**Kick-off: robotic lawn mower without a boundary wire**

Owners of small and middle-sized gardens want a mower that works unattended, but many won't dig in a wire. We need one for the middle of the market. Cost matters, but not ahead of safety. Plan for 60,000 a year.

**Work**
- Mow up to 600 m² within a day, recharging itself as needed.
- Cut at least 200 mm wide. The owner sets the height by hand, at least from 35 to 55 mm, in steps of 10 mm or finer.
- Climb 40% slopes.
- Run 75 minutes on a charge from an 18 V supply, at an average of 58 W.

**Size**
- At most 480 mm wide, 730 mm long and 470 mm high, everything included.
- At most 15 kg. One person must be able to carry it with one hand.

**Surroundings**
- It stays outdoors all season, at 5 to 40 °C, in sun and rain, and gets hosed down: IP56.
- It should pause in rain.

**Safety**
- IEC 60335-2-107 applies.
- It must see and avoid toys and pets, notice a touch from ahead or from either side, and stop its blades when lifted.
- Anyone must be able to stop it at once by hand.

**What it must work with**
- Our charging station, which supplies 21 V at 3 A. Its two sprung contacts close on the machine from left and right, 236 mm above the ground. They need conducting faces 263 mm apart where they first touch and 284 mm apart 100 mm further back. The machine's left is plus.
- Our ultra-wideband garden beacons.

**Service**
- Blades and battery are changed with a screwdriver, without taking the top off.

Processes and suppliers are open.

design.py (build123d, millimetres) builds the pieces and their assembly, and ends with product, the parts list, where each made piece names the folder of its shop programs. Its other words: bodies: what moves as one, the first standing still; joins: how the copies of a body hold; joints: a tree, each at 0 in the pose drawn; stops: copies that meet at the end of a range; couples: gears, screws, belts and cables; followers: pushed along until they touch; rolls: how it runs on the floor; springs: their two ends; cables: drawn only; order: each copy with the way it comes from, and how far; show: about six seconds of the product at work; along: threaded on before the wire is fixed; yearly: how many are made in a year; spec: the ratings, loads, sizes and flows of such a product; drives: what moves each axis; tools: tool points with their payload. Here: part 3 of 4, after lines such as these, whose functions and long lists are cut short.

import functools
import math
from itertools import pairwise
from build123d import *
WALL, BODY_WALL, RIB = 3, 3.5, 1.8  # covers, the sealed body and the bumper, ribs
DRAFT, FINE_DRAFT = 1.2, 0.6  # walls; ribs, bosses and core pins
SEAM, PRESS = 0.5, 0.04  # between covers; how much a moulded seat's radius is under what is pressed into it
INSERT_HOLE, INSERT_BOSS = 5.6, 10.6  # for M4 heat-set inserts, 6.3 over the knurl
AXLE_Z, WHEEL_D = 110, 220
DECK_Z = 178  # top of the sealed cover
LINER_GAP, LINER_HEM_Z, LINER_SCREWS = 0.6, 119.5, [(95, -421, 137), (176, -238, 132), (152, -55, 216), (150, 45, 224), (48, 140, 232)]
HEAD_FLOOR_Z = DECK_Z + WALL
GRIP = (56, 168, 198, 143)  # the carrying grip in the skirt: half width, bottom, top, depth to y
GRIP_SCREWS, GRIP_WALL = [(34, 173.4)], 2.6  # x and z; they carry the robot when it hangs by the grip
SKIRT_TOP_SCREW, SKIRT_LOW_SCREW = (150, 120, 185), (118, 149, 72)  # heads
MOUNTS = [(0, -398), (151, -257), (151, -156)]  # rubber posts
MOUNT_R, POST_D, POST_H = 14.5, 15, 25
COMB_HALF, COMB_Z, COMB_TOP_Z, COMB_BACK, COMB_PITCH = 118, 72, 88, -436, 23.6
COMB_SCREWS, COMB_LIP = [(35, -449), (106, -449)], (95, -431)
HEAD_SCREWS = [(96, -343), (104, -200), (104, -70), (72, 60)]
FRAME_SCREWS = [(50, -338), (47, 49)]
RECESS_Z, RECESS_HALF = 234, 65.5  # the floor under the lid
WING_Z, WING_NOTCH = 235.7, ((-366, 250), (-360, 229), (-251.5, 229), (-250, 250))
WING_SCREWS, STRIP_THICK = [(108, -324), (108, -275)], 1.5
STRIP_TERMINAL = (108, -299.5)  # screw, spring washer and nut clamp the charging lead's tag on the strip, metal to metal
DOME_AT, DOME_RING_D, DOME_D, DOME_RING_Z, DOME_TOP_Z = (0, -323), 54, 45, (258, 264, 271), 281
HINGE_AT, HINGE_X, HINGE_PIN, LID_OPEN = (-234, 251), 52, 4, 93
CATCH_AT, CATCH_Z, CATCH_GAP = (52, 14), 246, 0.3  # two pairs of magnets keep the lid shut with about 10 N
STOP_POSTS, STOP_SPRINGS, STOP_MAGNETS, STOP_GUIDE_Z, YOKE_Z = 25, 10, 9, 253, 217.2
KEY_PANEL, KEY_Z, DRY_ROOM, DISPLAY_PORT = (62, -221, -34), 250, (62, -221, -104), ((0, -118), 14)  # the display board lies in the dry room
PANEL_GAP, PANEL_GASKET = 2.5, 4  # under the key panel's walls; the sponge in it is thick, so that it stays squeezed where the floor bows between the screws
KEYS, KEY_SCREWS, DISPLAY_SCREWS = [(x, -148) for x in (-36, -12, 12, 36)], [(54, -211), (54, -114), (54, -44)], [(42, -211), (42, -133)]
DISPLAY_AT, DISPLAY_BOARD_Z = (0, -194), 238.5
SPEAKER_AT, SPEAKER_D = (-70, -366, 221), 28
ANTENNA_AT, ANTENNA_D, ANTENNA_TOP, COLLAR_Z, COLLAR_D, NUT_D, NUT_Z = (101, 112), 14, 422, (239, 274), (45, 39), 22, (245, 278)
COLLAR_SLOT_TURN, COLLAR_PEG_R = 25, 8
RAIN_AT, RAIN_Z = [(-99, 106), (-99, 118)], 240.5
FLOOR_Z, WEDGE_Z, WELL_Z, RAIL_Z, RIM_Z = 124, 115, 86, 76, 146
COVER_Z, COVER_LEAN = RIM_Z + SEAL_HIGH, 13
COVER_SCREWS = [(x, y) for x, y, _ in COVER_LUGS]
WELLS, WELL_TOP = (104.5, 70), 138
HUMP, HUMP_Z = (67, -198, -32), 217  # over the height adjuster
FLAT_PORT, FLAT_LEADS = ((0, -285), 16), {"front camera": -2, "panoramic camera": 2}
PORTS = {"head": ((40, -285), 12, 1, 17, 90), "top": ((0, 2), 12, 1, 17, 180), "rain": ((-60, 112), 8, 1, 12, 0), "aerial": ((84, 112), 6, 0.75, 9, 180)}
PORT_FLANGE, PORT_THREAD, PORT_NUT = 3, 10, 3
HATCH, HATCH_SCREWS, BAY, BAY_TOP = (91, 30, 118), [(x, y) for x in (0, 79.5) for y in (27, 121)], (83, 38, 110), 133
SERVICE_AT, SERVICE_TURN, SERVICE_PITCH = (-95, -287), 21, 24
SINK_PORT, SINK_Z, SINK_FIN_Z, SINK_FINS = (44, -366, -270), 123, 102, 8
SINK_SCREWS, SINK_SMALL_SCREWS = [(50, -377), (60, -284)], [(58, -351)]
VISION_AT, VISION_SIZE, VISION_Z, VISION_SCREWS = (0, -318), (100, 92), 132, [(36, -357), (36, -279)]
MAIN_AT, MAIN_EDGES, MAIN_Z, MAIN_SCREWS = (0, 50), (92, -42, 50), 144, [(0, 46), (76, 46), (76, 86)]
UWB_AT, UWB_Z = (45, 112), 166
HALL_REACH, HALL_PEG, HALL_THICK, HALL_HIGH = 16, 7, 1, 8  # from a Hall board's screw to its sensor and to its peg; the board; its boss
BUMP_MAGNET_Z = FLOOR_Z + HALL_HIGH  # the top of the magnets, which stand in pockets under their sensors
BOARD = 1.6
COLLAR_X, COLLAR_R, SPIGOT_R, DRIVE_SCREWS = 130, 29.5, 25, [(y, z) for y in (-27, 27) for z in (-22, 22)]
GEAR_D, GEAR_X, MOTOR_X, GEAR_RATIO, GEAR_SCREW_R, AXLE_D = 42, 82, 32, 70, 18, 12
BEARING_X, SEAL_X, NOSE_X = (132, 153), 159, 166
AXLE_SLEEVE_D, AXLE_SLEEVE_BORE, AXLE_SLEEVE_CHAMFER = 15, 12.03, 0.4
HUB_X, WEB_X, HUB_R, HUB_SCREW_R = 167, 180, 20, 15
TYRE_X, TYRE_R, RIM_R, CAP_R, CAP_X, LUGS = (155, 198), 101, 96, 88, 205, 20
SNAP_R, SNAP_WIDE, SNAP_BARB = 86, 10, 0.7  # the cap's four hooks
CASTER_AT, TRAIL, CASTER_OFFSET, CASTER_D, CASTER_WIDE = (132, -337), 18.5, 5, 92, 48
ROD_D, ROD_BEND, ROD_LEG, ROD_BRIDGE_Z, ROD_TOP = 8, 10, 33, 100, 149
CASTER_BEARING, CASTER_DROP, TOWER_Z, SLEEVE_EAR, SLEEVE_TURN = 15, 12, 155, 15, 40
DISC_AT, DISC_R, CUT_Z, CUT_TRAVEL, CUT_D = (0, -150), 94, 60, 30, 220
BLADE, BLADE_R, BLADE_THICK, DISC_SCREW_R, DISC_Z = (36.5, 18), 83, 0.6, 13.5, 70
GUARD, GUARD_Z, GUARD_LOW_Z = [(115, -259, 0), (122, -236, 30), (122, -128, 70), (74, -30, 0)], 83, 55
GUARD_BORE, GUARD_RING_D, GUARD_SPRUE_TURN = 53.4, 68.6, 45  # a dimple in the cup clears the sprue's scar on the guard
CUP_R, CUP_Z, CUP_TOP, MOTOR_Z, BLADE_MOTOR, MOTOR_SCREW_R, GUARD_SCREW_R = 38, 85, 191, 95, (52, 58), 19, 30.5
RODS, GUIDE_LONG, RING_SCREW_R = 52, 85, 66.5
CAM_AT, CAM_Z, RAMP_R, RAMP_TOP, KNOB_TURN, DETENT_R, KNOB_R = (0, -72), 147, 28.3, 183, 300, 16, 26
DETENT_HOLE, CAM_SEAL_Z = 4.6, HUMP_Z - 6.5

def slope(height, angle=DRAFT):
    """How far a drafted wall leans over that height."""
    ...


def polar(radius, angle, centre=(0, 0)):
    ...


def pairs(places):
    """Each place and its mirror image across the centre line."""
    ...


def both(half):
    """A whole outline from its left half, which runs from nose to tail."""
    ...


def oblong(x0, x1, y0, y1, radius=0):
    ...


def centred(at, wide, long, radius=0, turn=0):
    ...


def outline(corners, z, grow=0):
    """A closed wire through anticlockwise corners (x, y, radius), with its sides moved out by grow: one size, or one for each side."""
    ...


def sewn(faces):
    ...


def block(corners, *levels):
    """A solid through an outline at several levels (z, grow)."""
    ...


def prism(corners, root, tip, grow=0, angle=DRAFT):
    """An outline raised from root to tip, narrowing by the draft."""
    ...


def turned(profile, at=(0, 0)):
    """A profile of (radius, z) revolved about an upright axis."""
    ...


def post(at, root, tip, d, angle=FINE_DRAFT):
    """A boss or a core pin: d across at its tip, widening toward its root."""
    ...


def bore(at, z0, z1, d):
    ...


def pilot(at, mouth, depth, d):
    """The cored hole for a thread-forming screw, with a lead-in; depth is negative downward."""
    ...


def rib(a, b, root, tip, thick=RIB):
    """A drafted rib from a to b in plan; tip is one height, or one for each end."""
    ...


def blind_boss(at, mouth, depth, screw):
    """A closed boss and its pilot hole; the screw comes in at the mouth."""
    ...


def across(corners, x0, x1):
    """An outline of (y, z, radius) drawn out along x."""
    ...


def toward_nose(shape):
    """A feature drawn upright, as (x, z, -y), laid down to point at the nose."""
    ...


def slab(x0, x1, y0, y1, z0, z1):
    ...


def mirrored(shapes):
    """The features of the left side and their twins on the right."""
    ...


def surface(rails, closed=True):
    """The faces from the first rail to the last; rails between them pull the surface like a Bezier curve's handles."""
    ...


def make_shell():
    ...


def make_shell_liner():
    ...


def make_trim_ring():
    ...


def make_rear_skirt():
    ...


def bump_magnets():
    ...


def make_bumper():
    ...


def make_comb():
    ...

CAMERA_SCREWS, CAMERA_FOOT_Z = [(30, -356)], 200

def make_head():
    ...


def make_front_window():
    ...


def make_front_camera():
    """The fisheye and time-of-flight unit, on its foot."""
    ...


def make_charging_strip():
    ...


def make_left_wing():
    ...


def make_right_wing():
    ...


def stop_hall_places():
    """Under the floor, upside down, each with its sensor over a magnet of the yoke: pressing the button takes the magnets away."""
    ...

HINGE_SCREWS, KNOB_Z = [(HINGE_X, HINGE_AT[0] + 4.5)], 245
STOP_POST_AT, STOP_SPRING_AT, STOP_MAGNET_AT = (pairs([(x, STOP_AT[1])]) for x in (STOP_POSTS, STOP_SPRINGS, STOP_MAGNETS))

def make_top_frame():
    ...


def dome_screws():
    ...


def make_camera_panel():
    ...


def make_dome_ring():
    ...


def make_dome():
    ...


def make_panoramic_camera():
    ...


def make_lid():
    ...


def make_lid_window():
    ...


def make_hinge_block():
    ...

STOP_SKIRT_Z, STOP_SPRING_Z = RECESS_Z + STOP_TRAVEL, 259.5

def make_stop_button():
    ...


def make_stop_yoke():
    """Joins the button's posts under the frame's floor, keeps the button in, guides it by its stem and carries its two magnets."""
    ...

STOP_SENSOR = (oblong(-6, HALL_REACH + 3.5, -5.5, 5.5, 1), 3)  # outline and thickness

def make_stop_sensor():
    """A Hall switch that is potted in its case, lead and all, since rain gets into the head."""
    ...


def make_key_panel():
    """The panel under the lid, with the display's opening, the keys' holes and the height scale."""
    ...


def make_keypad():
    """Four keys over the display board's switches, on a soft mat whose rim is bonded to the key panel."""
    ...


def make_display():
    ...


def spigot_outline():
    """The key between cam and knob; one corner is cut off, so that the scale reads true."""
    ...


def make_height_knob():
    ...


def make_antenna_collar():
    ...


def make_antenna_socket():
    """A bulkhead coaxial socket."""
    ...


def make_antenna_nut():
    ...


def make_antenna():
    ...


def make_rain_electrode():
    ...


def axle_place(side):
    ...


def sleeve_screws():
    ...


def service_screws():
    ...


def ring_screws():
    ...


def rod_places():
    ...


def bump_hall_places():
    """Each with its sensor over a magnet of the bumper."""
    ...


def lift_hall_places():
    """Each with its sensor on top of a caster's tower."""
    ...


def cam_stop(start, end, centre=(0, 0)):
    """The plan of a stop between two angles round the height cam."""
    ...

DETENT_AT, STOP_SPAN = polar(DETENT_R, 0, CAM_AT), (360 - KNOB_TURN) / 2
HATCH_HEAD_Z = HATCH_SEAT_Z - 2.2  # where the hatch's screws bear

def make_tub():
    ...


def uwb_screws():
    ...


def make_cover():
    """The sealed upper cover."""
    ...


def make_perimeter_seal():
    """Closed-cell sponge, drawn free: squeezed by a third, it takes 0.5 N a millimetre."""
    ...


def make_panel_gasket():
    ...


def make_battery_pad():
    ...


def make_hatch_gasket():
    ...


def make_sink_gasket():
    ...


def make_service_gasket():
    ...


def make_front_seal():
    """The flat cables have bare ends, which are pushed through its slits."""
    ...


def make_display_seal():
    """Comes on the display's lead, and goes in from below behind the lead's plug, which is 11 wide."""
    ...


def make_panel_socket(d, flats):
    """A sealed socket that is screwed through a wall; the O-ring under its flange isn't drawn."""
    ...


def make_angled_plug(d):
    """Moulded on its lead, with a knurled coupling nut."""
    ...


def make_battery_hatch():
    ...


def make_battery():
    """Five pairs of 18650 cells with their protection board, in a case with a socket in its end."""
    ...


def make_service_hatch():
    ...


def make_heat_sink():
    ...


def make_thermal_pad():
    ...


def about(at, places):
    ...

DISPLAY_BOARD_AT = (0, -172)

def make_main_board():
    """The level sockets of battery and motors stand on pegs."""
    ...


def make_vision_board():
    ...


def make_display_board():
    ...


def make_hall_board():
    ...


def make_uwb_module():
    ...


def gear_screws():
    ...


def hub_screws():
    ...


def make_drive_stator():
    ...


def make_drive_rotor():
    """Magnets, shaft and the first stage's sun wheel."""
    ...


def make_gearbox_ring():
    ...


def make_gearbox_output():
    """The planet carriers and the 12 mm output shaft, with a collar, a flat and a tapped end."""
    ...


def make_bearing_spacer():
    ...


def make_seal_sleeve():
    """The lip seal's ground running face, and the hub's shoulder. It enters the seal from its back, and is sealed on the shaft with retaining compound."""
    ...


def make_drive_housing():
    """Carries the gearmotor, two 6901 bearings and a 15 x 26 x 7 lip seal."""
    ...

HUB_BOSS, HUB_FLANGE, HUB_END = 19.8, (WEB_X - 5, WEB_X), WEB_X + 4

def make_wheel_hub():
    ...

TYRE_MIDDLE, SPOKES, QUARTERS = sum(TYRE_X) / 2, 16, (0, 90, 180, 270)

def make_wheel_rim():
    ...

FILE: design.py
@functools.cache
def make_tyre():
    (inner, outer), tip = TYRE_X, WHEEL_D / 2 - 0.01
    lug = [(TYRE_R - 2, -4.4, 0), (tip, -1.4, 0), (tip, 1.4, 0), (TYRE_R - 2, 4.4, 0)]
    rows = [(block(lug, (TYRE_MIDDLE - 2.5, 0), (outer - 4, -0.22)), 0), (block(lug, (inner + 1, -0.22), (TYRE_MIDDLE + 2.5, 0)), 180 / LUGS)]
    with BuildPart() as tyre:
        add(turned([(RIM_R, inner), (TYRE_R - 0.8, inner), (TYRE_R, TYRE_MIDDLE), (TYRE_R - 0.4, outer - 3.5), (TYRE_R - 2, outer - 1.5), (CAP_R + 0.3, outer), (CAP_R + 0.3, outer - 3), (RIM_R - 0.45, outer - 3)]))
        add([shape.rotate(Axis.Z, start + k * 360 / LUGS) for shape, start in rows for k in range(LUGS)])
    return tyre.part


@functools.cache
def make_hub_cap():
    """Its hooks catch behind the rim's web, on ramps of 45 degrees that let go when the cap is prised off."""
    seat, edge, catch = TYRE_X[1] - 0.5, TYRE_X[1] + 3, WEB_X - 0.05
    stripe, face = centred((-37.5, 0), 78, 6.4, 3.1), SNAP_R - 0.2
    barb = [(face - 1.6, WEB_X - 4, 0), (face - 0.5, WEB_X - 4, 0), (SNAP_R + SNAP_BARB, WEB_X - 1.2, 0), (SNAP_R + SNAP_BARB, catch - SNAP_BARB, 0), (face, catch + SNAP_R - face, 0), (face, seat - 2, 0), (face - 1.95, seat - 2, 0)]
    hook = toward_nose(prism(barb, -8, 8, angle=0)) & prism(centred((SNAP_R, 0), 12, SNAP_WIDE), seat, WEB_X - 5, angle=FINE_DRAFT)
    with BuildPart() as cap:
        with BuildSketch(Plane.XZ):
            with BuildLine():
                Polyline((CAP_R - 4, edge), (CAP_R, edge - 2), (CAP_R, seat), (SNAP_R + 0.1, seat), (SNAP_R, seat - 2.5), (SNAP_R - 2.3, seat - 2.5), (SNAP_R - 2.5, edge - 3.5), (CAP_R - 6, edge - 2.4))
                TangentArc((0, CAP_X - 2.6), (CAP_R - 6, edge - 2.4), tangent=(1, 0))
                Line((0, CAP_X - 2.6), (0, CAP_X))
                TangentArc((0, CAP_X), (CAP_R - 4, edge), tangent=(1, 0))
            make_face()
        revolve(axis=Axis.Z)
        add([hook.rotate(Axis.Z, turn) for turn in QUARTERS])
        sag = (CAP_X - edge) / (CAP_R - 4) ** 2
        add(prism(stripe, edge - 1, CAP_X + 1, angle=0) - turned([(0, edge - 2), (80, edge - 2), *[(r, CAP_X - 0.9 - sag * r * r) for r in range(80, -1, -20)]]), mode=Mode.SUBTRACT)
    return cap.part


# ---------------------------------------------------------------- casters, drawn about the swivel axis
ROD_END = CASTER_OFFSET + CASTER_BEARING + 7
ROD_PATH = [(ROD_END, TRAIL, CASTER_D / 2), (-ROD_LEG, TRAIL, CASTER_D / 2), (-ROD_LEG, 0, ROD_BRIDGE_Z), (0, 0, ROD_BRIDGE_Z), (0, 0, ROD_TOP)]
ROD_TAP = 10


@functools.cache
def make_left_caster_rod():
    with BuildPart() as rod:
        with BuildLine() as path:
            FilletPolyline(*ROD_PATH, radius=ROD_BEND)
        with BuildSketch(Plane(ROD_PATH[0], z_dir=(-1, 0, 0))):
            Circle(ROD_D / 2)
        sweep(path=path.line)
        hole = turned([(0, 1), (2, 1), (2, -ROD_TAP), (1.65, -ROD_TAP), (1.65, -ROD_TAP - 2), (0, -ROD_TAP - 3)])
        add([hole.moved(Plane(ROD_PATH[0], z_dir=(1, 0, 0)).location), hole.moved(Pos(ROD_PATH[-1]))], mode=Mode.SUBTRACT)
    return rod.part


@functools.cache
def make_right_caster_rod():
    with BuildPart() as rod:
        add(mirror(make_left_caster_rod(), Plane.YZ, mode=Mode.PRIVATE))
    return rod.part


def caster_half(tongue):
    """Half a caster wheel, with the seat of a 608 bearing; a tongue on one half lies in a step of the other for the weld."""
    r, wide, seat = CASTER_D / 2, CASTER_WIDE / 2, CASTER_BEARING
    joint = [(r - 3.2, -1.5), (r - 1.7, -1.5), (r - 1.7, 0)] if tongue else [(r - 3.2, 1.5), (r - 1.7, 1.5), (r - 1.7, 0)]
    corners = [(9, 0, 0), (12.6, 0, 0), (13.9, wide - 3.6, 0), (r - 4.9, wide - 3, 7), *[(x, z, 0) for x, z in joint], (r, 0, 0), (r - 1.6, wide, 10),
               (17, wide, 0), (16.5, wide - 0.8, 0), (11.5, wide - 0.8, 0), (11, seat + 4, 0), (11 - PRESS, seat, 0), (9.3, seat, 0)]
    with BuildPart() as half:
        revolve(Plane.XZ * Face(outline(corners, 0)), Axis.Z)
        if not tongue:
            add([prism(centred(polar(20.5, turn), 4, 5, 0, turn), wide - 1.6, wide + 1, angle=0) for turn in (90, 210, 330)], mode=Mode.SUBTRACT)
    return half.part


def make_caster_outer_half():
    return caster_half(False)


def make_caster_inner_half():
    return caster_half(True)


SLEEVE_Z, LIP = (WEDGE_Z - WALL, ROD_TOP - 2 - CASTER_DROP), 1.5


def bush_seats(low, high, at=(0, 0)):
    """The drafted bore for an 8 x 10 x 8 and an 8 x 12 x 8 bush. Each goes in from above on to a shoulder, so that it can't drop out, and is gripped by six crush ribs."""
    seats = [(5, low + LIP), (6, high - 8)]
    core = turned([(0, low - 1), (4.3, low - 1), (4.35, low + LIP), (5.1, low + LIP), (5.1 + slope(high - low - LIP - 8, FINE_DRAFT), high - 8), (6.1, high - 8), (6.2, high + 1), (0, high + 1)], at)
    ribs = [block(centred(polar(r + 0.5 - PRESS, turn, at), 1, 1, 0, turn), (z - 0.5, 0), (z + 6.5, 0), (z + 7.5, [-0.1, 0, -0.1, -0.4])) for r, z in seats for turn in range(30, 390, 60)]
    return core - ribs


@functools.cache
def make_caster_sleeve():
    (low, high), ears = SLEEVE_Z, [(-SLEEVE_EAR, 0), (SLEEVE_EAR, 0)]
    with BuildPart() as sleeve:
        add([prism(centred((0, 0), 2 * SLEEVE_EAR + 9, 10, 4.5), low, WEDGE_Z, angle=0), turned([(0, low), (11, low), (11, WEDGE_Z), (8.25, WEDGE_Z), (8.02, high - 0.5), (7.6, high), (0, high)])])
        add([bush_seats(low, high), *[bore(at, low - 1, WEDGE_Z + 1, 3.3) for at in ears]], mode=Mode.SUBTRACT)
    return sleeve.part


@functools.cache
def make_caster_cap():
    """Keeps the rod in, carries the lift magnet and bears on the tower's roof."""
    with BuildPart() as cap:
        add(turned([(4.05, ROD_TOP - 2), (7.6, ROD_TOP - 2), (7.5, TOWER_Z), (6.1, TOWER_Z), (6.05, ROD_TOP + 2), (2.2, ROD_TOP + 2), (2.2, ROD_TOP), (4.05, ROD_TOP)]))
    return cap.part


# ---------------------------------------------------------------- cutting unit, drawn about the disc's axis
def motor_screws():
    return [polar(MOTOR_SCREW_R, turn) for turn in (45, 135, 225, 315)]


def guard_screws():
    return [polar(GUARD_SCREW_R, turn) for turn in (0, 90, 180, 270)]


def disc_places(radius):
    return [polar(radius, turn) for turn in (-90, 30, 150)]


FINGER_Y, EAR_Z, EAR_TOP = CAM_AT[1] - RAMP_R - DISC_AT[1], CUP_TOP - 26, CUP_TOP + 14


@functools.cache
def make_motor_cup():
    """Slides on two rods, and rests by its finger on the height cam's ramp."""
    floor, under, ears = CUP_Z + WALL, CUP_TOP - WALL, [(-RODS, 0), (RODS, 0)]
    tip = RAMP_TOP + 0.05
    with BuildPart() as cup:
        add([post((0, 0), CUP_TOP, CUP_Z, 2 * CUP_R), prism(centred((0, 0), 2 * RODS + 17, 30, 8), under, CUP_TOP, angle=0), prism(oblong(-5, 5, 30, FINGER_Y + 3, 2), under, CUP_TOP, angle=0),
             *[post(at, under + 1, end, 16) for at in ears for end in (EAR_Z, EAR_TOP)], post((0, FINGER_Y), under + 1, tip + 2, 4), Solid.make_sphere(1.99, Plane((0, FINGER_Y, tip + 2))),
             *mirrored([rib((CUP_R - 1, 0), (RODS - 7, 0), under + 1, EAR_Z + 1, 2.4)]), rib((0, CUP_R - 1), (0, FINGER_Y - 2.6), under + 1, (under - 8, under - 0.5), 2.4)])
        add(post((0, 0), CUP_TOP + 1, floor, 2 * CUP_R - 5.4), mode=Mode.SUBTRACT)
        add([post((0, 0), floor - 1, MOTOR_Z, 27), *[post(at, floor - 1, MOTOR_Z, 7.6) for at in motor_screws()], *[blind_boss(at, CUP_Z, 9.5, 2.9)[0] for at in guard_screws()]])
        add([bore((0, 0), CUP_Z - 1, floor + 1, 12), bore((0, 0), floor, MOTOR_Z + 1, 22), *[post(at, CUP_Z - 1, MOTOR_Z + 1, 3.3) for at in motor_screws()], *[pilot(at, CUP_Z, 9.5, 2.3) for at in guard_screws()],
             *[bush_seats(EAR_Z, EAR_TOP, at) for at in ears], post(polar(GUARD_SCREW_R, GUARD_SPRUE_TURN), CUP_Z - 1, CUP_Z + 0.5, 7)], mode=Mode.SUBTRACT)
    return cup.part


def make_blade_stator():
    r, top = BLADE_MOTOR[0] / 2, MOTOR_Z + BLADE_MOTOR[1]
    with BuildPart() as stator:
        add(turned([(4.05, MOTOR_Z), (r, MOTOR_Z), (r, top - 1.5), (r - 1.5, top), (0, top), (0, top - 4), (4.05, top - 4), (4.05, top - 11), (13.5, top - 11), (13.5, MOTOR_Z + 9), (4.05, MOTOR_Z + 9)]))
        add([bore(at, MOTOR_Z - 1, MOTOR_Z + 7.5, 3) for at in motor_screws()], mode=Mode.SUBTRACT)
    return stator.part


DISC_HUB_Z = (DISC_Z + WALL, DISC_Z + 8.5, CUP_Z - 0.8)
CROSS_PIN_Z, CROSS_PIN = DISC_HUB_Z[1] + 2.2, (3, 16)  # carries the torque and keeps the disc on the shaft


def make_blade_rotor():
    """Its shaft has a lead of 20 degrees for the seal, and both mouths of the cross hole are countersunk."""
    top = MOTOR_Z + BLADE_MOTOR[1]
    with BuildPart() as rotor:
        add(turned([(0, DISC_HUB_Z[0] + 0.5), (3.2, DISC_HUB_Z[0] + 0.5), (4, DISC_HUB_Z[0] + 2.7), (4, MOTOR_Z + 9.1), (13, MOTOR_Z + 9.1), (13, top - 11.1), (4, top - 11.1), (4, top - 4.1), (0, top - 4.1)]))
        r = CROSS_PIN[0] / 2
        add(toward_nose(turned([(0, -4.2), (r + 0.7, -4.2), (r, -3.5), (r, 3.5), (r + 0.7, 4.2), (0, 4.2)], (0, CROSS_PIN_Z))), mode=Mode.SUBTRACT)
    return rotor.part


DISC_HUB_R, DISC_BOSS_R, DISC_HUB_BORE, DISC_HUB_CHAMFER = 18.5, 9, 8, 0.4


@functools.cache
def make_disc_hub():
    (low, flange, top), c = DISC_HUB_Z, DISC_HUB_CHAMFER
    with BuildPart() as hub:
        add(turned([(DISC_HUB_BORE / 2, low), (DISC_HUB_R - c, low), (DISC_HUB_R, low + c), (DISC_HUB_R, flange), (DISC_BOSS_R, flange), (DISC_BOSS_R, top - c), (DISC_BOSS_R - c, top), (DISC_HUB_BORE / 2, top)]))
        add([*[bore(at, low - 1, flange + 1, 4) for at in disc_places(DISC_SCREW_R)], toward_nose(bore((0, CROSS_PIN_Z), -DISC_BOSS_R - 1, DISC_BOSS_R + 1, CROSS_PIN[0]))], mode=Mode.SUBTRACT)
    return hub.part


PAD_Z = CUT_Z + 1


@functools.cache
def make_cutting_disc():
    rim, thick = CUT_Z + 2.4, 2.7
    with BuildPart() as disc:
        add(turned([(0, DISC_Z), (27, DISC_Z), (65, rim), (DISC_R - 1, rim), (DISC_R, rim + 1), (DISC_R - 0.1, rim + 5), (DISC_R - 2, rim + 5), (DISC_R - 2.2, rim + thick), (65.3, rim + thick), (27.3, DISC_Z + WALL),
                    (DISC_HUB_R + 2.2, DISC_Z + WALL), (DISC_HUB_R + 2, DISC_Z + 5.5), (DISC_HUB_R + 0.3, DISC_Z + 5.5), (DISC_HUB_R + 0.1, DISC_Z + WALL), (0, DISC_Z + WALL)]))
        add([*[post(at, rim + 0.5, PAD_Z, 96, 20) & bore((0, 0), CUT_Z, rim + 1, 2 * DISC_R - 2.4) for at in disc_places(118)], *[post(at, rim + 1, PAD_Z + 9.4, INSERT_BOSS) for at in disc_places(BLADE_R)]])
        add([*[bore(at, DISC_Z - 1, DISC_Z + 4, 4.4) for at in disc_places(DISC_SCREW_R)], *[bore(at, CUT_Z, PAD_Z + 7, INSERT_HOLE) for at in disc_places(BLADE_R)]], mode=Mode.SUBTRACT)
    return disc.part


BLADE_TIP, BLADE_HOLE, BLADE_BEVEL = math.sqrt((CUT_D / 2) ** 2 - (BLADE[1] / 2) ** 2) - BLADE_R, 6.3, 17


def blade_outline():
    heel, half = BLADE_TIP - BLADE[0], BLADE[1] / 2
    return [(heel, -half + 4.5, 0.5), (heel + 8, -half, 0.5), (BLADE_TIP, -half, 0.5), (BLADE_TIP, half, 0.5), (heel + 8, half, 0.5), (heel, half - 4.5, 0.5)]


@functools.cache
def make_blade():
    half, run = BLADE[1] / 2, 1 / math.tan(math.radians(BLADE_BEVEL))
    with BuildPart() as blade:
        add(prism(blade_outline(), 0, BLADE_THICK, angle=0))
        add(across([(-half, 0, 0), (half, 0, 0), (half - run, 1, 0), (run - half, 1, 0)], -20, 40), mode=Mode.INTERSECT)
        Hole(BLADE_HOLE / 2)
    return blade.part


def make_blade_screw():
    """A mower blade's shoulder screw: M4, with a shoulder 6 across and 1 long."""
    with BuildPart() as screw:
        add(turned([(0, CUT_Z - 2.4), (3, CUT_Z - 2.4), (4.6, CUT_Z - 1), (4.6, CUT_Z), (3, CUT_Z), (3, PAD_Z), (2, PAD_Z), (2, PAD_Z + 6), (0, PAD_Z + 6)]))
        add(drive_recess(CUT_Z - 2.4, 1.4, 3.6), mode=Mode.SUBTRACT)
    return screw.part


def guard_body(wall=0):
    """The guard as one solid, open at both ends, or the room under it."""
    corners = both(about(DISC_AT, [(x, y) for x, y, _ in GUARD]))
    corners = [(x, y, radius) for (x, y), (_, _, radius) in zip(corners, both(GUARD))]
    ends = [a[0] == -b[0] for a, b in zip(corners, corners[1:] + corners[:1])]
    level = lambda z, flare: (z, [bool(wall) * 2 + slope(GUARD_Z - z) if end else flare - wall * 1.1 for end in ends])
    return block(corners, level(GUARD_LOW_Z - bool(wall), 17), level(GUARD_Z - 8 - wall * 0.3, 7), level(GUARD_Z - wall, -3 + wall * 0.7))


@functools.cache
def make_blade_guard():
    """Its deck runs unbroken into a ring 5 thick, which is screwed to the cup and clamps the boot."""
    with BuildPart() as guard:
        add([guard_body(), post((0, 0), GUARD_Z - 1, CUP_Z, GUARD_RING_D)])
        add([guard_body(WALL), post((0, 0), GUARD_Z - 4, CUP_Z + 1, GUARD_BORE), *[bore(at, GUARD_Z - 4, CUP_Z + 1, 3.3) for at in guard_screws()]], mode=Mode.SUBTRACT)
    return guard.part


BOOT_R, BOOT_FLANKS, BOOT_WALL, BOOT_BEND, BOOT_FLANGE = (42.3, 54.1), 7, 1, 1.2, 2.5
BOOT_RIM_R, BOOT_SEAT, BOOT_BEAD = RING_SCREW_R - 5, 2, (60, 1.6, 0.6)  # the upper flange's edge and thickness; its bead's radius, width and height
RING_RIB = (2.2, 5)  # thickness and depth


@functools.cache
def make_boot():
    """A bellows with 100 of wall for a stretch from 41 to 71, which takes 3 of the cutter's 11 N. Cup and guard squeeze its lower flange by a fifth, and the ring presses the bead of its upper one against the tub."""
    (inner, outer), low, high, past = BOOT_R, GUARD_Z + 4.2, FLOOR_Z - 4.2, 3.6
    rise = (high - low) / (BOOT_FLANKS - 2 * past / (outer - inner + 2 * past))
    first = low - rise * past / (outer - inner + 2 * past)
    bead, wide, proud = BOOT_BEAD
    tips = [(outer + past if k % 2 else inner - past, first + k * rise) for k in range(1, BOOT_FLANKS)]
    with BuildPart() as boot:
        with BuildSketch(Plane.XZ):
            with BuildLine():
                FilletPolyline((inner, GUARD_Z + 1), (inner, low), *tips, (outer, high), (outer, FLOOR_Z - 1), radius=BOOT_BEND)
                offset(amount=BOOT_WALL / 2, side=Side.BOTH)
            make_face()
            add([Face(outline(oblong(35, inner + BOOT_WALL / 2, GUARD_Z, GUARD_Z + BOOT_FLANGE), 0)), Face(outline(oblong(outer - BOOT_WALL / 2, BOOT_RIM_R, FLOOR_Z - BOOT_SEAT, FLOOR_Z), 0))])
            Polygon((bead - wide / 2, FLOOR_Z), (bead + wide / 2, FLOOR_Z), (bead + wide / 4, FLOOR_Z + proud), (bead - wide / 4, FLOOR_Z + proud), align=None)
        revolve(axis=Axis.Z)
    return boot.part


@functools.cache
def make_boot_ring():
    """A rib under the boot's bead keeps it straight between its screws."""
    inner, r, under, bead = BOOT_R[1] + 1.5, RING_SCREW_R, FLOOR_Z - 4.4, BOOT_BEAD[0]
    thick, deep = RING_RIB
    with BuildPart() as ring:
        add(turned([(inner, under), (r + 4.5, under), (r + 4.4, FLOOR_Z), (r - 3.7, FLOOR_Z), (r - 3.8, FLOOR_Z - BOOT_SEAT), (inner, FLOOR_Z - BOOT_SEAT)]))
        add(turned([(bead - thick / 2, under), (bead + thick / 2, under), (bead + thick / 2 - slope(deep), under - deep), (bead - thick / 2 + slope(deep), under - deep)]))
        add([post(at, FLOOR_Z - 5, FLOOR_Z + 1, 3.3) for at in about(DISC_AT, ring_screws())], mode=Mode.SUBTRACT)
    return ring.part


def cam_ramp():
    """One turn of a coarse thread, as a wall whose top edge climbs."""
    turns = range(-84, -97 - KNOB_TURN, -12)
    swell = 3 / (2 + math.cos(math.radians(12)))
    height = lambda turn: RAMP_TOP + (turn + 90) * CUT_TRAVEL / KNOB_TURN
    line = lambda out, top: [Vector(*polar((RAMP_R + out * (1.1 + (0 if top else slope(height(t) - CAM_Z, 0.7)))) * (swell if t not in (turns[0], turns[-1]) else 1), t), height(t) if top else CAM_Z + 1) for t in turns]
    rails = [line(1, False), line(1, True), line(-1, True), line(-1, False)]
    for k in (0, 3):
        rails[k][0] += (rails[k][0] - rails[k][1]).normalized() * 0.6
        rails[k][-1] += (rails[k][-1] - rails[k][-2]).normalized() * 0.2
    return sewn([face for pair in pairwise([*rails, rails[0]]) for face in surface(pair, False)] + [Face.make_bezier_surface([[rails[0][k], rails[1][k]], [rails[3][k], rails[2][k]]]) for k in (0, -1)])


@functools.cache
def make_height_cam():
    """The ramp that the knob turns, with a detent hole for every 5 mm and a lug that meets the tub's stop at both ends."""
    shoulder, start = HUMP_Z + 2, 90 + STOP_SPAN / 2
    lug = prism(cam_stop(start + 0.1, start + STOP_SPAN - 0.1), CAM_Z + 1, CAM_Z - 4, 0, FINE_DRAFT)
    fins = [rib(polar(5.6, turn), polar(10.2, turn), CAM_Z + 1, CAM_SEAL_Z - 0.4, 2.8) for turn in range(0, 360, 60)]  # the cover holds the cam down on them, and they keep its O-ring in
    with BuildPart() as cam:
        add([bore((0, 0), CAM_Z, CAM_Z + WALL, 2 * RAMP_R + 6), turned([(0, CAM_Z + 1), (7.2, CAM_Z + 1), (6.42, HUMP_Z + 1), (5.9, shoulder), (0, shoulder)]),
             prism(spigot_outline(), shoulder - 1, shoulder + 14, 0.12, FINE_DRAFT), cam_ramp(), lug, *fins])
        add([post((0, 0), CAM_Z - 1, shoulder - 2.5, 6.8), post((0, 0), shoulder + 15, shoulder - 0.5, 3.2), *[bore(polar(DETENT_R, -turn), CAM_Z - 1, CAM_Z + 4, DETENT_HOLE) for turn in range(0, KNOB_TURN + 1, KNOB_TURN // 6)]], mode=Mode.SUBTRACT)
    return cam.part


# ---------------------------------------------------------------- standard parts
def drive_recess(z, depth, across_tips):
    """A cross recess in a screw's head; depth is negative downward."""
    return [block(centred((0, 0), across_tips, 0.25 * across_tips, 0, turn), (z - math.copysign(0.5, depth), 0), (z + depth, [0, -0.3 * across_tips, 0, -0.3 * across_tips])) for turn in (0, 90)]


@functools.cache
def make_screw(d, length, head_d, head_high, point=0.0):
    """A pan head screw; a thread-forming one has a point."""
    tip = [(0.1 * d, -length), (d / 2, point - length)] if point else [(0.38 * d, -length), (d / 2, 0.12 * d - length)]
    with BuildPart() as screw:
        add(turned([(0, -length), *tip, (d / 2, 0), (head_d / 2, 0), (head_d / 2, 0.5 * head_high), (0.33 * head_d, head_high), (0, head_high)]))
        add(drive_recess(head_high, -0.6 * head_high, 0.5 * head_d), mode=Mode.SUBTRACT)
    return screw.part


def make_tapping_screw(d, length):
    return make_screw(d, length, 1.9 * d, 0.83 * d, 0.8 * d)


def make_pan_screw(d, length):
    return make_screw(d, length, {3: 5.6, 4: 8, 5: 9.5}[d], {3: 2.4, 4: 3.1, 5: 3.7}[d])


@functools.cache
def make_ring(inner, outer, high):
    """Washers, bushes, bearing rings, magnets and springs, standing on z = 0."""
    with BuildPart() as ring:
        Cylinder(outer / 2, high, align=(Align.CENTER, Align.CENTER, Align.MIN))
        if inner:
            Hole(inner / 2)
    return ring.part


def make_insert(d, length):
    """A heat-set insert, drawn at the size of its hole: the knurl, which melts 0.35 into the wall, is left out."""
    with BuildPart() as insert:
        add(turned([(d / 2, -length), (INSERT_HOLE / 2, -length), (INSERT_HOLE / 2, 0), (d / 2, 0)]))
    return insert.part


def make_o_ring(inner, cord):
    with BuildPart() as ring:
        Torus((inner + cord) / 2, cord / 2)
    return ring.part


def hexagon(flats):
    return [(*polar(flats / math.sqrt(3), turn), 0) for turn in range(0, 360, 60)]


def make_lip_seal(shaft, outer):
    """7 wide, drawn free; its closed back stands on z = 0, and the shaft enters from there."""
    r, rim = shaft / 2, outer / 2 + 0.2
    with BuildPart() as seal:
        add(turned([(r + 1.5, 0), (rim - 0.4, 0), (rim, 0.7), (rim, 6.3), (rim - 0.4, 7), (rim - 1.6, 7), (rim - 1.7, 2), (r + 2.4, 2), (r + 2.4, 6.2), (r + 1.5, 6.6), (r - 0.6, 5.2), (r - 0.6, 4.6), (r + 1.4, 2), (r, 0.7), (r, 0.3)]))
    return seal.part


def make_nut(d, flats, high):
    with BuildPart() as nut:
        add(prism(hexagon(flats), 0, high, angle=0))
        Hole(d / 2)
    return nut.part


def make_cross_pin():
    """A slotted spring pin, ISO 8752, drawn as pressed in."""
    r, half = CROSS_PIN[0] / 2, CROSS_PIN[1] / 2
    with BuildPart() as pin:
        add(turned([(r - 0.6, -half), (r - 0.3, -half), (r, 0.6 - half), (r, half - 0.6), (r - 0.3, half), (r - 0.6, half)]))
        add(slab(0, r + 1, -0.18, 0.18, -half - 1, half + 1), mode=Mode.SUBTRACT)
    return pin.part


TAG_THICK, TAG_BEND, TAG_EYE = 0.3, 4.5, 6


def make_solder_tag():
    """For M3, with its tail bent up."""
    with BuildPart() as tag:
        add([bore((0, 0), 0, TAG_THICK, 5.5), slab(0, TAG_BEND, -1.5, 1.5, 0, TAG_THICK), across([(-1.5, 0, 0), (1.5, 0, 0), (1.5, TAG_EYE + 1.5, 1.4), (-1.5, TAG_EYE + 1.5, 1.4)], TAG_BEND - TAG_THICK / 2, TAG_BEND + TAG_THICK / 2)])
        add([bore((0, 0), -1, 1, 3.2), bore((0, TAG_EYE), TAG_BEND - 1, TAG_BEND + 1, 1.4).moved(Plane.YZ.location)], mode=Mode.SUBTRACT)
    return tag.part


def make_ball():
    with BuildPart() as ball:
        Sphere(3)
    return ball.part


def make_guide_rod():
    with BuildPart() as rod:
        add(turned([(0, 0), (3.2, 0), (4, 0.8), (4, GUIDE_LONG - 0.8), (3.2, GUIDE_LONG), (0, GUIDE_LONG)]))
    return rod.part


def make_post_plate():
    """The steel end of a rubber post, with its M4 stud."""
    with BuildPart() as plate:
        add(turned([(0, -10), (1.5, -10), (2, -9.5), (2, 0), (POST_D / 2 - 0.3, 0), (POST_D / 2 - 0.3, 1.5), (0, 1.5)]))
    return plate.part


def make_post_rubber():
    r = POST_D / 2
    with BuildPart() as rubber:
        add(turned([(0, 1.5), (r, 1.5), (r, 3), (4.5, 7), (4.5, POST_H - 7), (r, POST_H - 3), (r, POST_H - 1.5), (0, POST_H - 1.5)]))
    return rubber.part


@functools.cache
def make_post_cap():
    """The moulded hexagon cap that fixes the bumper to a post, over a brass insert."""
    with BuildPart() as nut:
        add([turned([(0, 0), (11, 0), (10.9, 1.2), (9.5, 2.2), (0, 2.2)]), prism(hexagon(12), 1, 9.5)])
        add(bore((0, 0), -1, 7.6, INSERT_HOLE), mode=Mode.SUBTRACT)
    return nut.part

# ---------------------------------------------------------------- where the copies stand
def down(places, z):
    """Screws that point down, with their heads bearing at z."""
    return [Pos(at[0], at[1], z) for at in places]


def up(places, z):
    return [Location((at[0], at[1], z), (180, 0, 0)) for at in places]


SIDES = (1, -1)
AXLES = [axle_place(side) for side in SIDES]
WHEELS = [AXLES[0], AXLES[1] * Rot(0, 0, 180)]
SWIVELS = [Pos(side * CASTER_AT[0], CASTER_AT[1]) for side in SIDES]
CASTERS = [Plane((side * (CASTER_AT[0] + CASTER_OFFSET), CASTER_AT[1] + TRAIL, CASTER_D / 2), (0, side, 0), (side, 0, 0)).location for side in SIDES]
CUTTER, KNOB, TURNED_OVER = Pos(DISC_AT), Pos(CAM_AT), Rot(180, 0, 0)
BLADES = [CUTTER * Location(at, turn) for at, turn in zip(disc_places(BLADE_R), (-90, 30, 150))]
HALLS = [*bump_hall_places(), *lift_hall_places()]
PORT_AT = {name: Location((*at, DECK_Z), turn) for name, (at, *_, turn) in PORTS.items()}
COLLAR = Location(ANTENNA_AT, COLLAR_SLOT_TURN)
POST_Z, BALL_Z = FLOOR_Z - POST_H, CAM_Z - math.sqrt(3**2 - (DETENT_HOLE / 2) ** 2)
STOP_SPRING, DETENT_SPRING = STOP_SPRING_Z - RECESS_Z, BALL_Z - math.sqrt(3**2 - 2.1**2) - FLOOR_Z - BODY_WALL  # fitted lengths
STOP_SPRING_D, DETENT_SPRING_D, SPRING_WIRE = 9, 5.6, 0.7
STRIP_TAGS = [Location((side * STRIP_TERMINAL[0], STRIP_TERMINAL[1], WING_Z + STRIP_THICK / 2), 90 + side * 90) for side in SIDES]
RAIN_TAGS = up(RAIN_AT, RAIN_Z - 2.6)
BEARING_608 = [place * side * Pos(0, 0, CASTER_BEARING) for place in CASTERS for side in (Pos(), TURNED_OVER)]
BEARING_6901 = [place * Pos(0, 0, x) for place in AXLES for x in BEARING_X]


def make_stop_spring():
    return make_ring(STOP_SPRING_D - 2 * SPRING_WIRE, STOP_SPRING_D, STOP_SPRING)


def make_detent_spring():
    return make_ring(DETENT_SPRING_D - 2 * SPRING_WIRE, DETENT_SPRING_D, DETENT_SPRING)


def make_caster_collar():
    return make_ring(ROD_D - 0.1, 12.4, 5.8)


def port_socket(name):
    return PORT_AT[name] * make_panel_socket(PORTS[name][1], PORTS[name][3])


def port_nut(name):
    return PORT_AT[name] * Pos(0, 0, -BODY_WALL - PORT_NUT) * make_nut(PORTS[name][1], PORTS[name][3], PORT_NUT)


def port_plug(name):
    return PORT_AT[name] * make_angled_plug(PORTS[name][1])


def make_speaker():
    return make_ring(0, SPEAKER_D, 5)


if __name__ == "__main__":
    assembly = Compound(children=[
        Pos() * make_tub(),  # Tub-1
        Pos() * make_cover(),  # Cover-1
        Pos() * make_perimeter_seal(),  # Perimeter seal-1
        *[place * make_tapping_screw(3.9, 13) for place in down(pairs(COVER_SCREWS), COVER_Z + WALL)],  # Cover screw
        *[place * make_tapping_screw(3.9, 13) for place in up(pairs([WELLS]), WELL_TOP)],  # Well screw
        Pos(*FLAT_PORT[0], DECK_Z) * make_front_seal(),  # Front seal-1
        port_socket("head"),  # Head socket-1
        port_nut("head"),  # Head socket nut-1
        port_plug("head"),  # Head plug-1
        port_socket("top"),  # Top socket-1
        port_nut("top"),  # Top socket nut-1
        port_plug("top"),  # Top plug-1
        port_socket("rain"),  # Rain socket-1
        port_nut("rain"),  # Rain socket nut-1
        port_plug("rain"),  # Rain plug-1
        port_socket("aerial"),  # Aerial socket-1
        port_nut("aerial"),  # Aerial socket nut-1
        port_plug("aerial"),  # Aerial plug-1
        Pos(0, 112, DECK_Z) * make_ring(0, 12, 0.4),  # Breather membrane-1
        Pos(*UWB_AT, UWB_Z) * make_uwb_module(),  # UWB module-1
        *[place * make_tapping_screw(2.9, 9.5) for place in up(uwb_screws(), UWB_Z - BOARD)],  # UWB screw
        Pos() * make_shell(),  # Shell-1
        Pos() * make_shell_liner(),  # Shell liner-1
        *[Location((x, y, z - 2.5), (180, 0, 0)) * make_tapping_screw(2.9, 9.5) for x, y, z in pairs(LINER_SCREWS)],  # Liner screw
        Pos() * make_trim_ring(),  # Trim ring-1
        Pos() * make_rear_skirt(),  # Rear skirt-1
        *[place * make_tapping_screw(3.9, 32) for place in up(pairs([SKIRT_TOP_SCREW]), SKIRT_TOP_SCREW[2] - 0.1)],  # Skirt top screw
        *[place * make_tapping_screw(3.9, 13) for place in up(pairs([SKIRT_LOW_SCREW]), SKIRT_LOW_SCREW[2] + 0.2)],  # Skirt low screw
        *[Location((x, GRIP[3], z), (-90, 0, 0)) * make_tapping_screw(3.9, 13) for x, z in pairs(GRIP_SCREWS)],  # Grip screw
        Pos() * make_head(),  # Head-1
        *[place * make_tapping_screw(3.9, 16) for place in down(pairs(HEAD_SCREWS), HEAD_FLOOR_Z + WALL)],  # Head screw
        Pos() * make_front_window(),  # Front window-1
        Pos() * make_front_camera(),  # Front camera-1
        *[place * make_tapping_screw(2.9, 9.5) for place in down(pairs(CAMERA_SCREWS), CAMERA_FOOT_Z + 2)],  # Camera screw
        Location((SPEAKER_AT[0], SPEAKER_AT[1] + 5, SPEAKER_AT[2]), (90, 0, 0)) * make_speaker(),  # Speaker-1
        Pos() * make_left_wing(),  # Left wing-1
        Pos() * make_right_wing(),  # Right wing-1
        *[Location((0, 0, WING_Z), (0, turn, 0)) * make_charging_strip() for turn in (0, 180)],  # Charging strip
        *[place * make_tapping_screw(2.9, 9.5) for place in down(pairs(WING_SCREWS), WING_Z + STRIP_THICK / 2)],  # Wing screw
        *[place * make_pan_screw(3, 6) for place in up(pairs([STRIP_TERMINAL]), WING_Z - STRIP_THICK / 2)],  # Terminal screw
        *[place * Pos(0, 0, TAG_THICK) * make_ring(3.2, 7, 0.6) for place in STRIP_TAGS],  # Terminal washer
        *[place * Pos(0, 0, TAG_THICK + 0.6) * make_nut(3, 5.5, 2.4) for place in STRIP_TAGS],  # Terminal nut
        *[place * make_solder_tag() for place in STRIP_TAGS + RAIN_TAGS],  # Solder tag
        Pos() * make_top_frame(),  # Top frame-1
        *[place * make_tapping_screw(3.9, 13) for place in down(pairs(FRAME_SCREWS), RECESS_Z)],  # Frame screw
        Pos() * make_camera_panel(),  # Camera panel-1
        Pos(DOME_AT) * make_dome_ring(),  # Dome ring-1
        Pos(DOME_AT) * make_dome(),  # Dome-1

        Pos(DOME_AT) * make_panoramic_camera(),  # Panoramic camera-1
        *[place * make_tapping_screw(2.9, 9.5) for place in up(dome_screws(), DOME_RING_Z[0] - 2.4)],  # Dome screw
        Pos() * make_lid(),  # Lid-1
        Pos() * make_lid_window(),  # Lid window-1
        *[place * make_ring(0, 6, 3) for z in (CATCH_Z + CATCH_GAP, CATCH_Z - 3) for place in down(pairs([CATCH_AT]), z)],  # Lid magnet
        *[Pos(side * HINGE_X, 0) * make_hinge_block() for side in SIDES],  # Hinge block
        *[place * make_tapping_screw(2.9, 13) for place in up(pairs(HINGE_SCREWS), RECESS_Z - WALL)],  # Hinge screw
        Pos() * make_key_panel(),  # Key panel-1
        *[place * make_tapping_screw(2.9, 13) for place in up(pairs(KEY_SCREWS), RECESS_Z - WALL)],  # Key panel screw
        Pos(0, 0, RECESS_Z + (PANEL_GAP - PANEL_GASKET) / 2) * make_panel_gasket(),  # Panel gasket-1
        Pos(*DISPLAY_PORT[0], RECESS_Z - WALL) * TURNED_OVER * make_display_seal(),  # Display seal-1
        Pos() * make_keypad(),  # Keypad-1
        Pos() * make_display(),  # Display-1
        Pos(*DISPLAY_BOARD_AT, DISPLAY_BOARD_Z) * make_display_board(),  # Display board-1
        *[place * make_tapping_screw(2.9, 9.5) for place in down(pairs(DISPLAY_SCREWS), DISPLAY_BOARD_Z + BOARD)],  # Display screw
        Pos() * make_stop_button(),  # Stop button-1
        *[Pos(*at, RECESS_Z) * make_stop_spring() for at in STOP_SPRING_AT],  # Stop spring
        Pos() * make_stop_yoke(),  # Stop yoke-1
        *[place * make_tapping_screw(3.5, 9.5) for place in up(STOP_POST_AT, RECESS_Z - WALL - 2)],  # Stop screw
        *[Pos(*at, YOKE_Z - 2) * make_ring(0, 4, 2) for at in STOP_MAGNET_AT],  # Stop magnet
        COLLAR * make_antenna_collar(),  # Antenna collar-1
        COLLAR * make_antenna_socket(),  # Antenna socket-1
        Location((*ANTENNA_AT, COLLAR_Z[0] - 2.6), (180, 0, 0)) * make_nut(6, 10, 3.2),  # Socket nut-1
        COLLAR * make_antenna_nut(),  # Antenna nut-1
        COLLAR * make_antenna(),  # Antenna-1
        *[Pos(*at, RAIN_Z) * make_rain_electrode() for at in RAIN_AT],  # Rain electrode
        *[place * Pos(0, 0, TAG_THICK) * make_nut(3, 5.5, 2.4) for place in RAIN_TAGS],  # Rain nut
        Pos() * make_bumper(),  # Bumper-1
        Pos() * make_comb(),  # Comb-1
        *[place * make_tapping_screw(2.9, 13) for place in up(pairs(COMB_SCREWS), COMB_Z)],  # Comb screw
        *[Pos(*at, BUMP_MAGNET_Z - 3) * make_ring(0, 6, 3) for at in bump_magnets()],  # Bumper magnet
        *[place * make_insert(4, 8) for place in up(pairs(MOUNTS), FLOOR_Z)],  # Post insert
        *[place * make_post_plate() for place in up(pairs(MOUNTS), FLOOR_Z)],  # Post top
        *[place * make_post_rubber() for place in down(pairs(MOUNTS), POST_Z)],  # Post rubber
        *[place * make_post_plate() for place in down(pairs(MOUNTS), POST_Z)],  # Post foot
        *[place * make_post_cap() for place in up(pairs(MOUNTS), POST_Z - WALL)],  # Post cap
        *[place * make_insert(4, 6) for place in down(pairs(MOUNTS), POST_Z - WALL)],  # Cap insert
        *[place * make_hall_board() for place in HALLS],  # Hall board
        *[place * Pos(0, 0, HALL_THICK) * make_tapping_screw(2.9, 9.5) for place in HALLS],  # Hall screw
        *[place * make_stop_sensor() for place in stop_hall_places()],  # Stop sensor
        *[place * Pos(0, 0, STOP_SENSOR[1]) * make_tapping_screw(2.9, 9.5) for place in stop_hall_places()],  # Sensor screw
        Pos(*MAIN_AT, MAIN_Z) * make_main_board(),  # Main board-1
        *[place * make_tapping_screw(2.9, 9.5) for place in down(pairs(MAIN_SCREWS), MAIN_Z + BOARD)],  # Main board screw
        Pos() * make_heat_sink(),  # Heat sink-1
        Pos(0, 0, SINK_Z - 0.25) * make_sink_gasket(),  # Sink gasket-1
        *[place * make_tapping_screw(3.9, 13) for place in up(pairs(SINK_SCREWS), SINK_Z - 3.5)],  # Sink screw
        *[place * make_tapping_screw(2.9, 13) for place in up(pairs(SINK_SMALL_SCREWS), SINK_Z - 3.5)],  # Sink side screw
        Pos() * make_thermal_pad(),  # Thermal pad-1
        Pos(*VISION_AT, VISION_Z) * make_vision_board(),  # Vision board-1
        *[place * make_pan_screw(3, 8) for place in down(pairs(VISION_SCREWS), VISION_Z + BOARD)],  # Vision screw
        Pos(0, 0, BAY_TOP - 2.5) * make_battery_pad(),  # Battery pad-1
        Pos() * make_battery(),  # Battery-1
        Pos() * make_battery_hatch(),  # Battery hatch-1
        Pos(0, 0, WELL_Z + WALL - 0.7) * make_hatch_gasket(),  # Hatch gasket-1
        *[place * make_tapping_screw(2.9, 9.5) for place in up(pairs(HATCH_SCREWS), HATCH_HEAD_Z)],  # Hatch screw
        Location((*SERVICE_AT, WEDGE_Z), SERVICE_TURN) * make_service_hatch(),  # Service hatch-1
        Location((*SERVICE_AT, WEDGE_Z - 1.25), SERVICE_TURN) * make_service_gasket(),  # Service gasket-1
        *[place * make_tapping_screw(2.9, 9.5) for place in up(service_screws(), WEDGE_Z - 3.2)],  # Service screw
        *[place * make_drive_housing() for place in AXLES],  # Drive housing
        *[place * Pos(0, 0, COLLAR_X - 1.3) * make_o_ring(49.6, 2) for place in AXLES],  # Housing ring
        *[place * screw * make_tapping_screw(3.9, 13) for place in AXLES for screw in down(DRIVE_SCREWS, COLLAR_X + WALL)],  # Housing screw
        *[place * make_drive_stator() for place in AXLES],  # Drive stator
        *[place * make_drive_rotor() for place in AXLES],  # Drive rotor
        *[place * make_gearbox_ring() for place in AXLES],  # Gearbox ring
        *[place * make_gearbox_output() for place in WHEELS],  # Gearbox output
        *[place * screw * make_pan_screw(3, 8) for place in AXLES for screw in down(gear_screws(), COLLAR_X + WALL)],  # Gearbox screw
        *[place * make_ring(16.4, 24, 6) for place in BEARING_6901],  # Axle bearing outer
        *[place * make_ring(AXLE_D, 15.8, 6) for place in BEARING_6901],  # Axle bearing inner
        *[place * Pos(0, 0, SEAL_X + 7) * TURNED_OVER * make_lip_seal(AXLE_SLEEVE_D, 26) for place in AXLES],  # Axle seal
        *[place * make_bearing_spacer() for place in WHEELS],  # Bearing spacer
        *[place * make_seal_sleeve() for place in WHEELS],  # Seal sleeve
        *[place * make_wheel_hub() for place in WHEELS],  # Wheel hub
        *[place * Pos(0, 0, HUB_END) * make_ring(5.3, 15, 1.2) for place in WHEELS],  # Axle washer
        *[place * Pos(0, 0, HUB_END + 1.2) * make_pan_screw(5, 12) for place in WHEELS],  # Axle screw
        *[place * make_wheel_rim() for place in WHEELS],  # Wheel rim
        *[place * make_tyre() for place in WHEELS],  # Tyre
        *[place * screw * make_pan_screw(4, 8) for place in WHEELS for screw in down(hub_screws(), WEB_X + WALL)],  # Wheel screw
        *[place * make_hub_cap() for place in WHEELS],  # Hub cap
        SWIVELS[0] * make_left_caster_rod(),  # Left caster rod-1
        SWIVELS[1] * make_right_caster_rod(),  # Right caster rod-1
        *[place * Rot(0, 0, side * SLEEVE_TURN) * make_caster_sleeve() for place, side in zip(SWIVELS, SIDES)],  # Caster sleeve
        *[place * make_ring(ROD_D + 0.06, 10, 8) for place in down(pairs([CASTER_AT]), SLEEVE_Z[0] + LIP) + down(rod_places(), EAR_Z + LIP)],  # Lower bush
        *[place * make_ring(ROD_D + 0.06, 12, 8) for place in down(pairs([CASTER_AT]), SLEEVE_Z[1] - 8) + down(rod_places(), EAR_TOP - 8)],  # Upper bush
        *[place * make_tapping_screw(2.9, 9.5) for place in up(pairs(sleeve_screws()), SLEEVE_Z[0])],  # Sleeve screw
        *[place * make_caster_cap() for place in SWIVELS],  # Caster cap
        *[place * Pos(0, 0, ROD_TOP + 2) * make_ring(8.4, 12, 3) for place in SWIVELS],  # Lift magnet
        *[place * Pos(0, 0, ROD_TOP + 2) * make_pan_screw(4, 10) for place in SWIVELS],  # Stem screw
        *[place * make_caster_outer_half() for place in CASTERS],  # Caster outer half
        *[place * TURNED_OVER * make_caster_inner_half() for place in CASTERS],  # Caster inner half
        *[place * make_ring(13.1, 22, 7) for place in BEARING_608],  # Caster bearing outer
        *[place * make_ring(ROD_D, 12.5, 7) for place in BEARING_608],  # Caster bearing inner
        *[place * TURNED_OVER * Pos(0, 0, CASTER_BEARING + 7) * make_caster_collar() for place in CASTERS],  # Caster collar
        *[place * Pos(0, 0, CASTER_BEARING + 7) * make_ring(4.3, 12, 1) for place in CASTERS],  # Caster washer
        *[place * Pos(0, 0, CASTER_BEARING + 8) * make_pan_screw(4, 8) for place in CASTERS],  # Caster screw
        *[Pos(*at, FLOOR_Z + BODY_WALL) * make_guide_rod() for at in rod_places()],  # Guide rod
        CUTTER * make_motor_cup(),  # Motor cup-1
        CUTTER * Pos(0, 0, MOTOR_Z) * TURNED_OVER * make_lip_seal(8, 22),  # Blade seal-1
        CUTTER * make_blade_stator(),  # Blade stator-1
        CUTTER * make_blade_rotor(),  # Blade rotor-1
        *[CUTTER * place * make_pan_screw(3, 16) for place in up(motor_screws(), CUP_Z)],  # Motor screw
        CUTTER * make_boot(),  # Boot-1
        CUTTER * make_boot_ring(),  # Boot ring-1
        *[place * make_tapping_screw(2.9, 13) for place in up(ring_screws(), FLOOR_Z - 4.4)],  # Ring screw
        CUTTER * make_blade_guard(),  # Blade guard-1
        *[CUTTER * place * make_tapping_screw(2.9, 13) for place in up(guard_screws(), GUARD_Z - WALL)],  # Guard screw
        CUTTER * make_disc_hub(),  # Disc hub-1
        CUTTER * Location((0, 0, CROSS_PIN_Z), (-90, 0, 0)) * make_cross_pin(),  # Cross pin-1
        CUTTER * make_cutting_disc(),  # Cutting disc-1
        *[CUTTER * place * make_pan_screw(4, 8) for place in up(disc_places(DISC_SCREW_R), DISC_Z)],  # Disc screw
        *[CUTTER * place * make_insert(4, 6) for place in up(disc_places(BLADE_R), PAD_Z)],  # Blade insert
        *[place * Pos(0, 0, CUT_Z + 0.05) * make_blade() for place in BLADES],  # Blade
        *[place * make_blade_screw() for place in BLADES],  # Blade screw
        KNOB * make_height_cam(),  # Height cam-1
        KNOB * make_height_knob(),  # Height knob-1
        KNOB * Pos(0, 0, CAM_SEAL_Z + 1.4) * make_o_ring(13, 1.5),  # Cam ring-1
        Pos(*DETENT_AT, BALL_Z) * make_ball(),  # Detent ball-1
        Pos(*DETENT_AT, FLOOR_Z + BODY_WALL) * make_detent_spring(),  # Detent spring-1
    ])


def named(name, *numbers):
    return [f"{name}-{k}" for k in numbers]


def every(name, count):
    return named(name, *range(1, count + 1))


def share(name, count, side):
    """The copies of one side: 1 is the left, 2 the right."""
    return named(name, *range((side - 1) * count + 1, side * count + 1))


def put(copies, way=None, travel=320):
    return {"put": [copies] if isinstance(copies, str) else copies, **({"from": way, "travel": travel} if way else {})}


def group(name, steps, way, travel=320):
    return [{"group": name, "steps": steps}, put("@" + name, way, travel)]


def thread(male, d, pitch, start, end):
    return {"male": male, "d": d, "pitch": pitch, "from": list(start), "to": list(end)}


ABOVE, BELOW, AHEAD, BEHIND = [0, 0, 1], [0, 0, -1], [0, -1, 0], [0, 1, 0]
HANDS = (("left", 1, 1), ("right", 2, -1))
WHITE, GREY, DARK, BLACK = "#eef0f3 plastic", "#9a9da3 plastic", "#6c6f73 plastic", "#1c1c1e plastic"
MADE = {
    "ASA": {"Shell": WHITE, "Trim ring": "#c9ccd0 plastic", "Rear skirt": DARK, "Head": GREY, "Left wing": GREY, "Right wing": GREY, "Top frame": WHITE, "Camera panel": GREY, "Lid": GREY, "Dome ring": BLACK,
            "Key panel": BLACK, "Stop button": "#d5222f plastic", "Antenna collar": WHITE, "Hub cap": WHITE},
    "PC-ABS": {"Bumper": GREY, "Cover": BLACK, "Shell liner": BLACK, "Stop yoke": BLACK},
    "PP-GF30": {"Tub": BLACK, "Battery hatch": BLACK, "Service hatch": BLACK, "Wheel rim": GREY, "Blade guard": BLACK},
    "PP": {"Comb": GREY, "Caster outer half": BLACK, "Caster inner half": BLACK},
    "PC": {"Front window": "#08080a plastic", "Lid window": "#17181b plastic", "Dome": "clear"},
    "PA6-GF30": {"Drive housing": BLACK, "Caster sleeve": BLACK, "Motor cup": BLACK, "Cutting disc": BLACK, "Boot ring": BLACK, "Post cap": GREY, "Caster cap": BLACK, "Hinge block": BLACK},
    "acetal (POM)": {"Height cam": WHITE, "Height knob": DARK, "Caster collar": BLACK},
    "TPE": {"Tyre": GREY, "Keypad": "grey rubber"},
    "silicone": dict.fromkeys(("Front seal", "Display seal"), "grey rubber"),
    "foam": dict.fromkeys(("Perimeter seal", "Hatch gasket", "Sink gasket", "Service gasket", "Panel gasket", "Battery pad"), "black rubber"),  # closed-cell EPDM sponge
    "rubber EPDM": {"Boot": "black rubber"},
    "aluminium A380": {"Heat sink": "aluminium"},
    "aluminium 6061-T6": {"Antenna nut": "aluminium", "Disc hub": "aluminium"},
    "sintered stainless steel": {"Wheel hub": "stainless steel"},
    "stainless steel 304": dict.fromkeys(("Charging strip", "Rain electrode", "Left caster rod", "Right caster rod", "Stop spring", "Detent spring", "Bearing spacer", "Seal sleeve"), "stainless steel"),
    "stainless steel 420": {"Blade": "stainless steel"},
    "FR4": {"Main board": "green", "Vision board": "green", "Display board": "green", "Hall board": "green"},
}
# Screws are stainless, and those in metal carry a locking patch (DIN 267-27), which their standard names leave out
FASTENERS = {
    "TAPPING 2.9x9.5": ["Hall screw", "UWB screw", "Display screw", "Camera screw", "Wing screw", "Dome screw", "Main board screw", "Hatch screw", "Service screw", "Sleeve screw", "Sensor screw", "Liner screw"],
    "TAPPING 2.9x13": ["Hinge screw", "Comb screw", "Sink side screw", "Ring screw", "Guard screw"], "TAPPING 3.5x9.5": ["Stop screw"],
    "TAPPING 3.9x13": ["Cover screw", "Grip screw", "Skirt low screw", "Frame screw", "Sink screw", "Housing screw"], "TAPPING 3.9x16": ["Head screw"], "TAPPING 3.9x32": ["Skirt top screw"],
    "ISO7045 M3x6": ["Terminal screw"], "ISO7045 M3x8": ["Vision screw"], "ISO7045 M4x8": ["Wheel screw", "Caster screw", "Disc screw"], "ISO7045 M4x10": ["Stem screw"], "ISO7045 M5x12": ["Axle screw"],
    "ISO4032 M3": ["Rain nut", "Terminal nut"], "ISO4035 M6": ["Socket nut"], "ISO2338 8x85": ["Guide rod"], "BALL 6": ["Detent ball"],
    "MAGNET 4x2": ["Stop magnet"], "MAGNET 6x3": ["Bumper magnet", "Lid magnet"], "ORING 49.6x2": ["Housing ring"], "ORING 13x1.5": ["Cam ring"],
}
GEARMOTOR = "brushless motor 42 mm, 18 V 25 W with Hall sensors, and three-stage planetary gearbox 70:1"
CUTTER_MOTOR = "brushless motor 52 mm, 18 V 60 W, 2800 rpm, with Hall sensors, two ball bearings and a cross-drilled 8 mm shaft"
RUBBER_POST = "waisted rubber buffer mount 15 x 25 M4, two studs 10 mm"
STUD = [thread(True, 4, 0.7, (0, 0, 0), (0, 0, -10))]
UNITS = {  # name: (sold as, material, finish, grams, threads)
    "Drive stator": (GEARMOTOR, "steel", "black paint", 280, []), "Drive rotor": (GEARMOTOR, "steel", "steel", 90, []),
    "Gearbox ring": (GEARMOTOR, "steel", "steel", 225, [thread(False, 3, 0.5, (*at, COLLAR_X), (*at, COLLAR_X - 7)) for at in gear_screws()]),
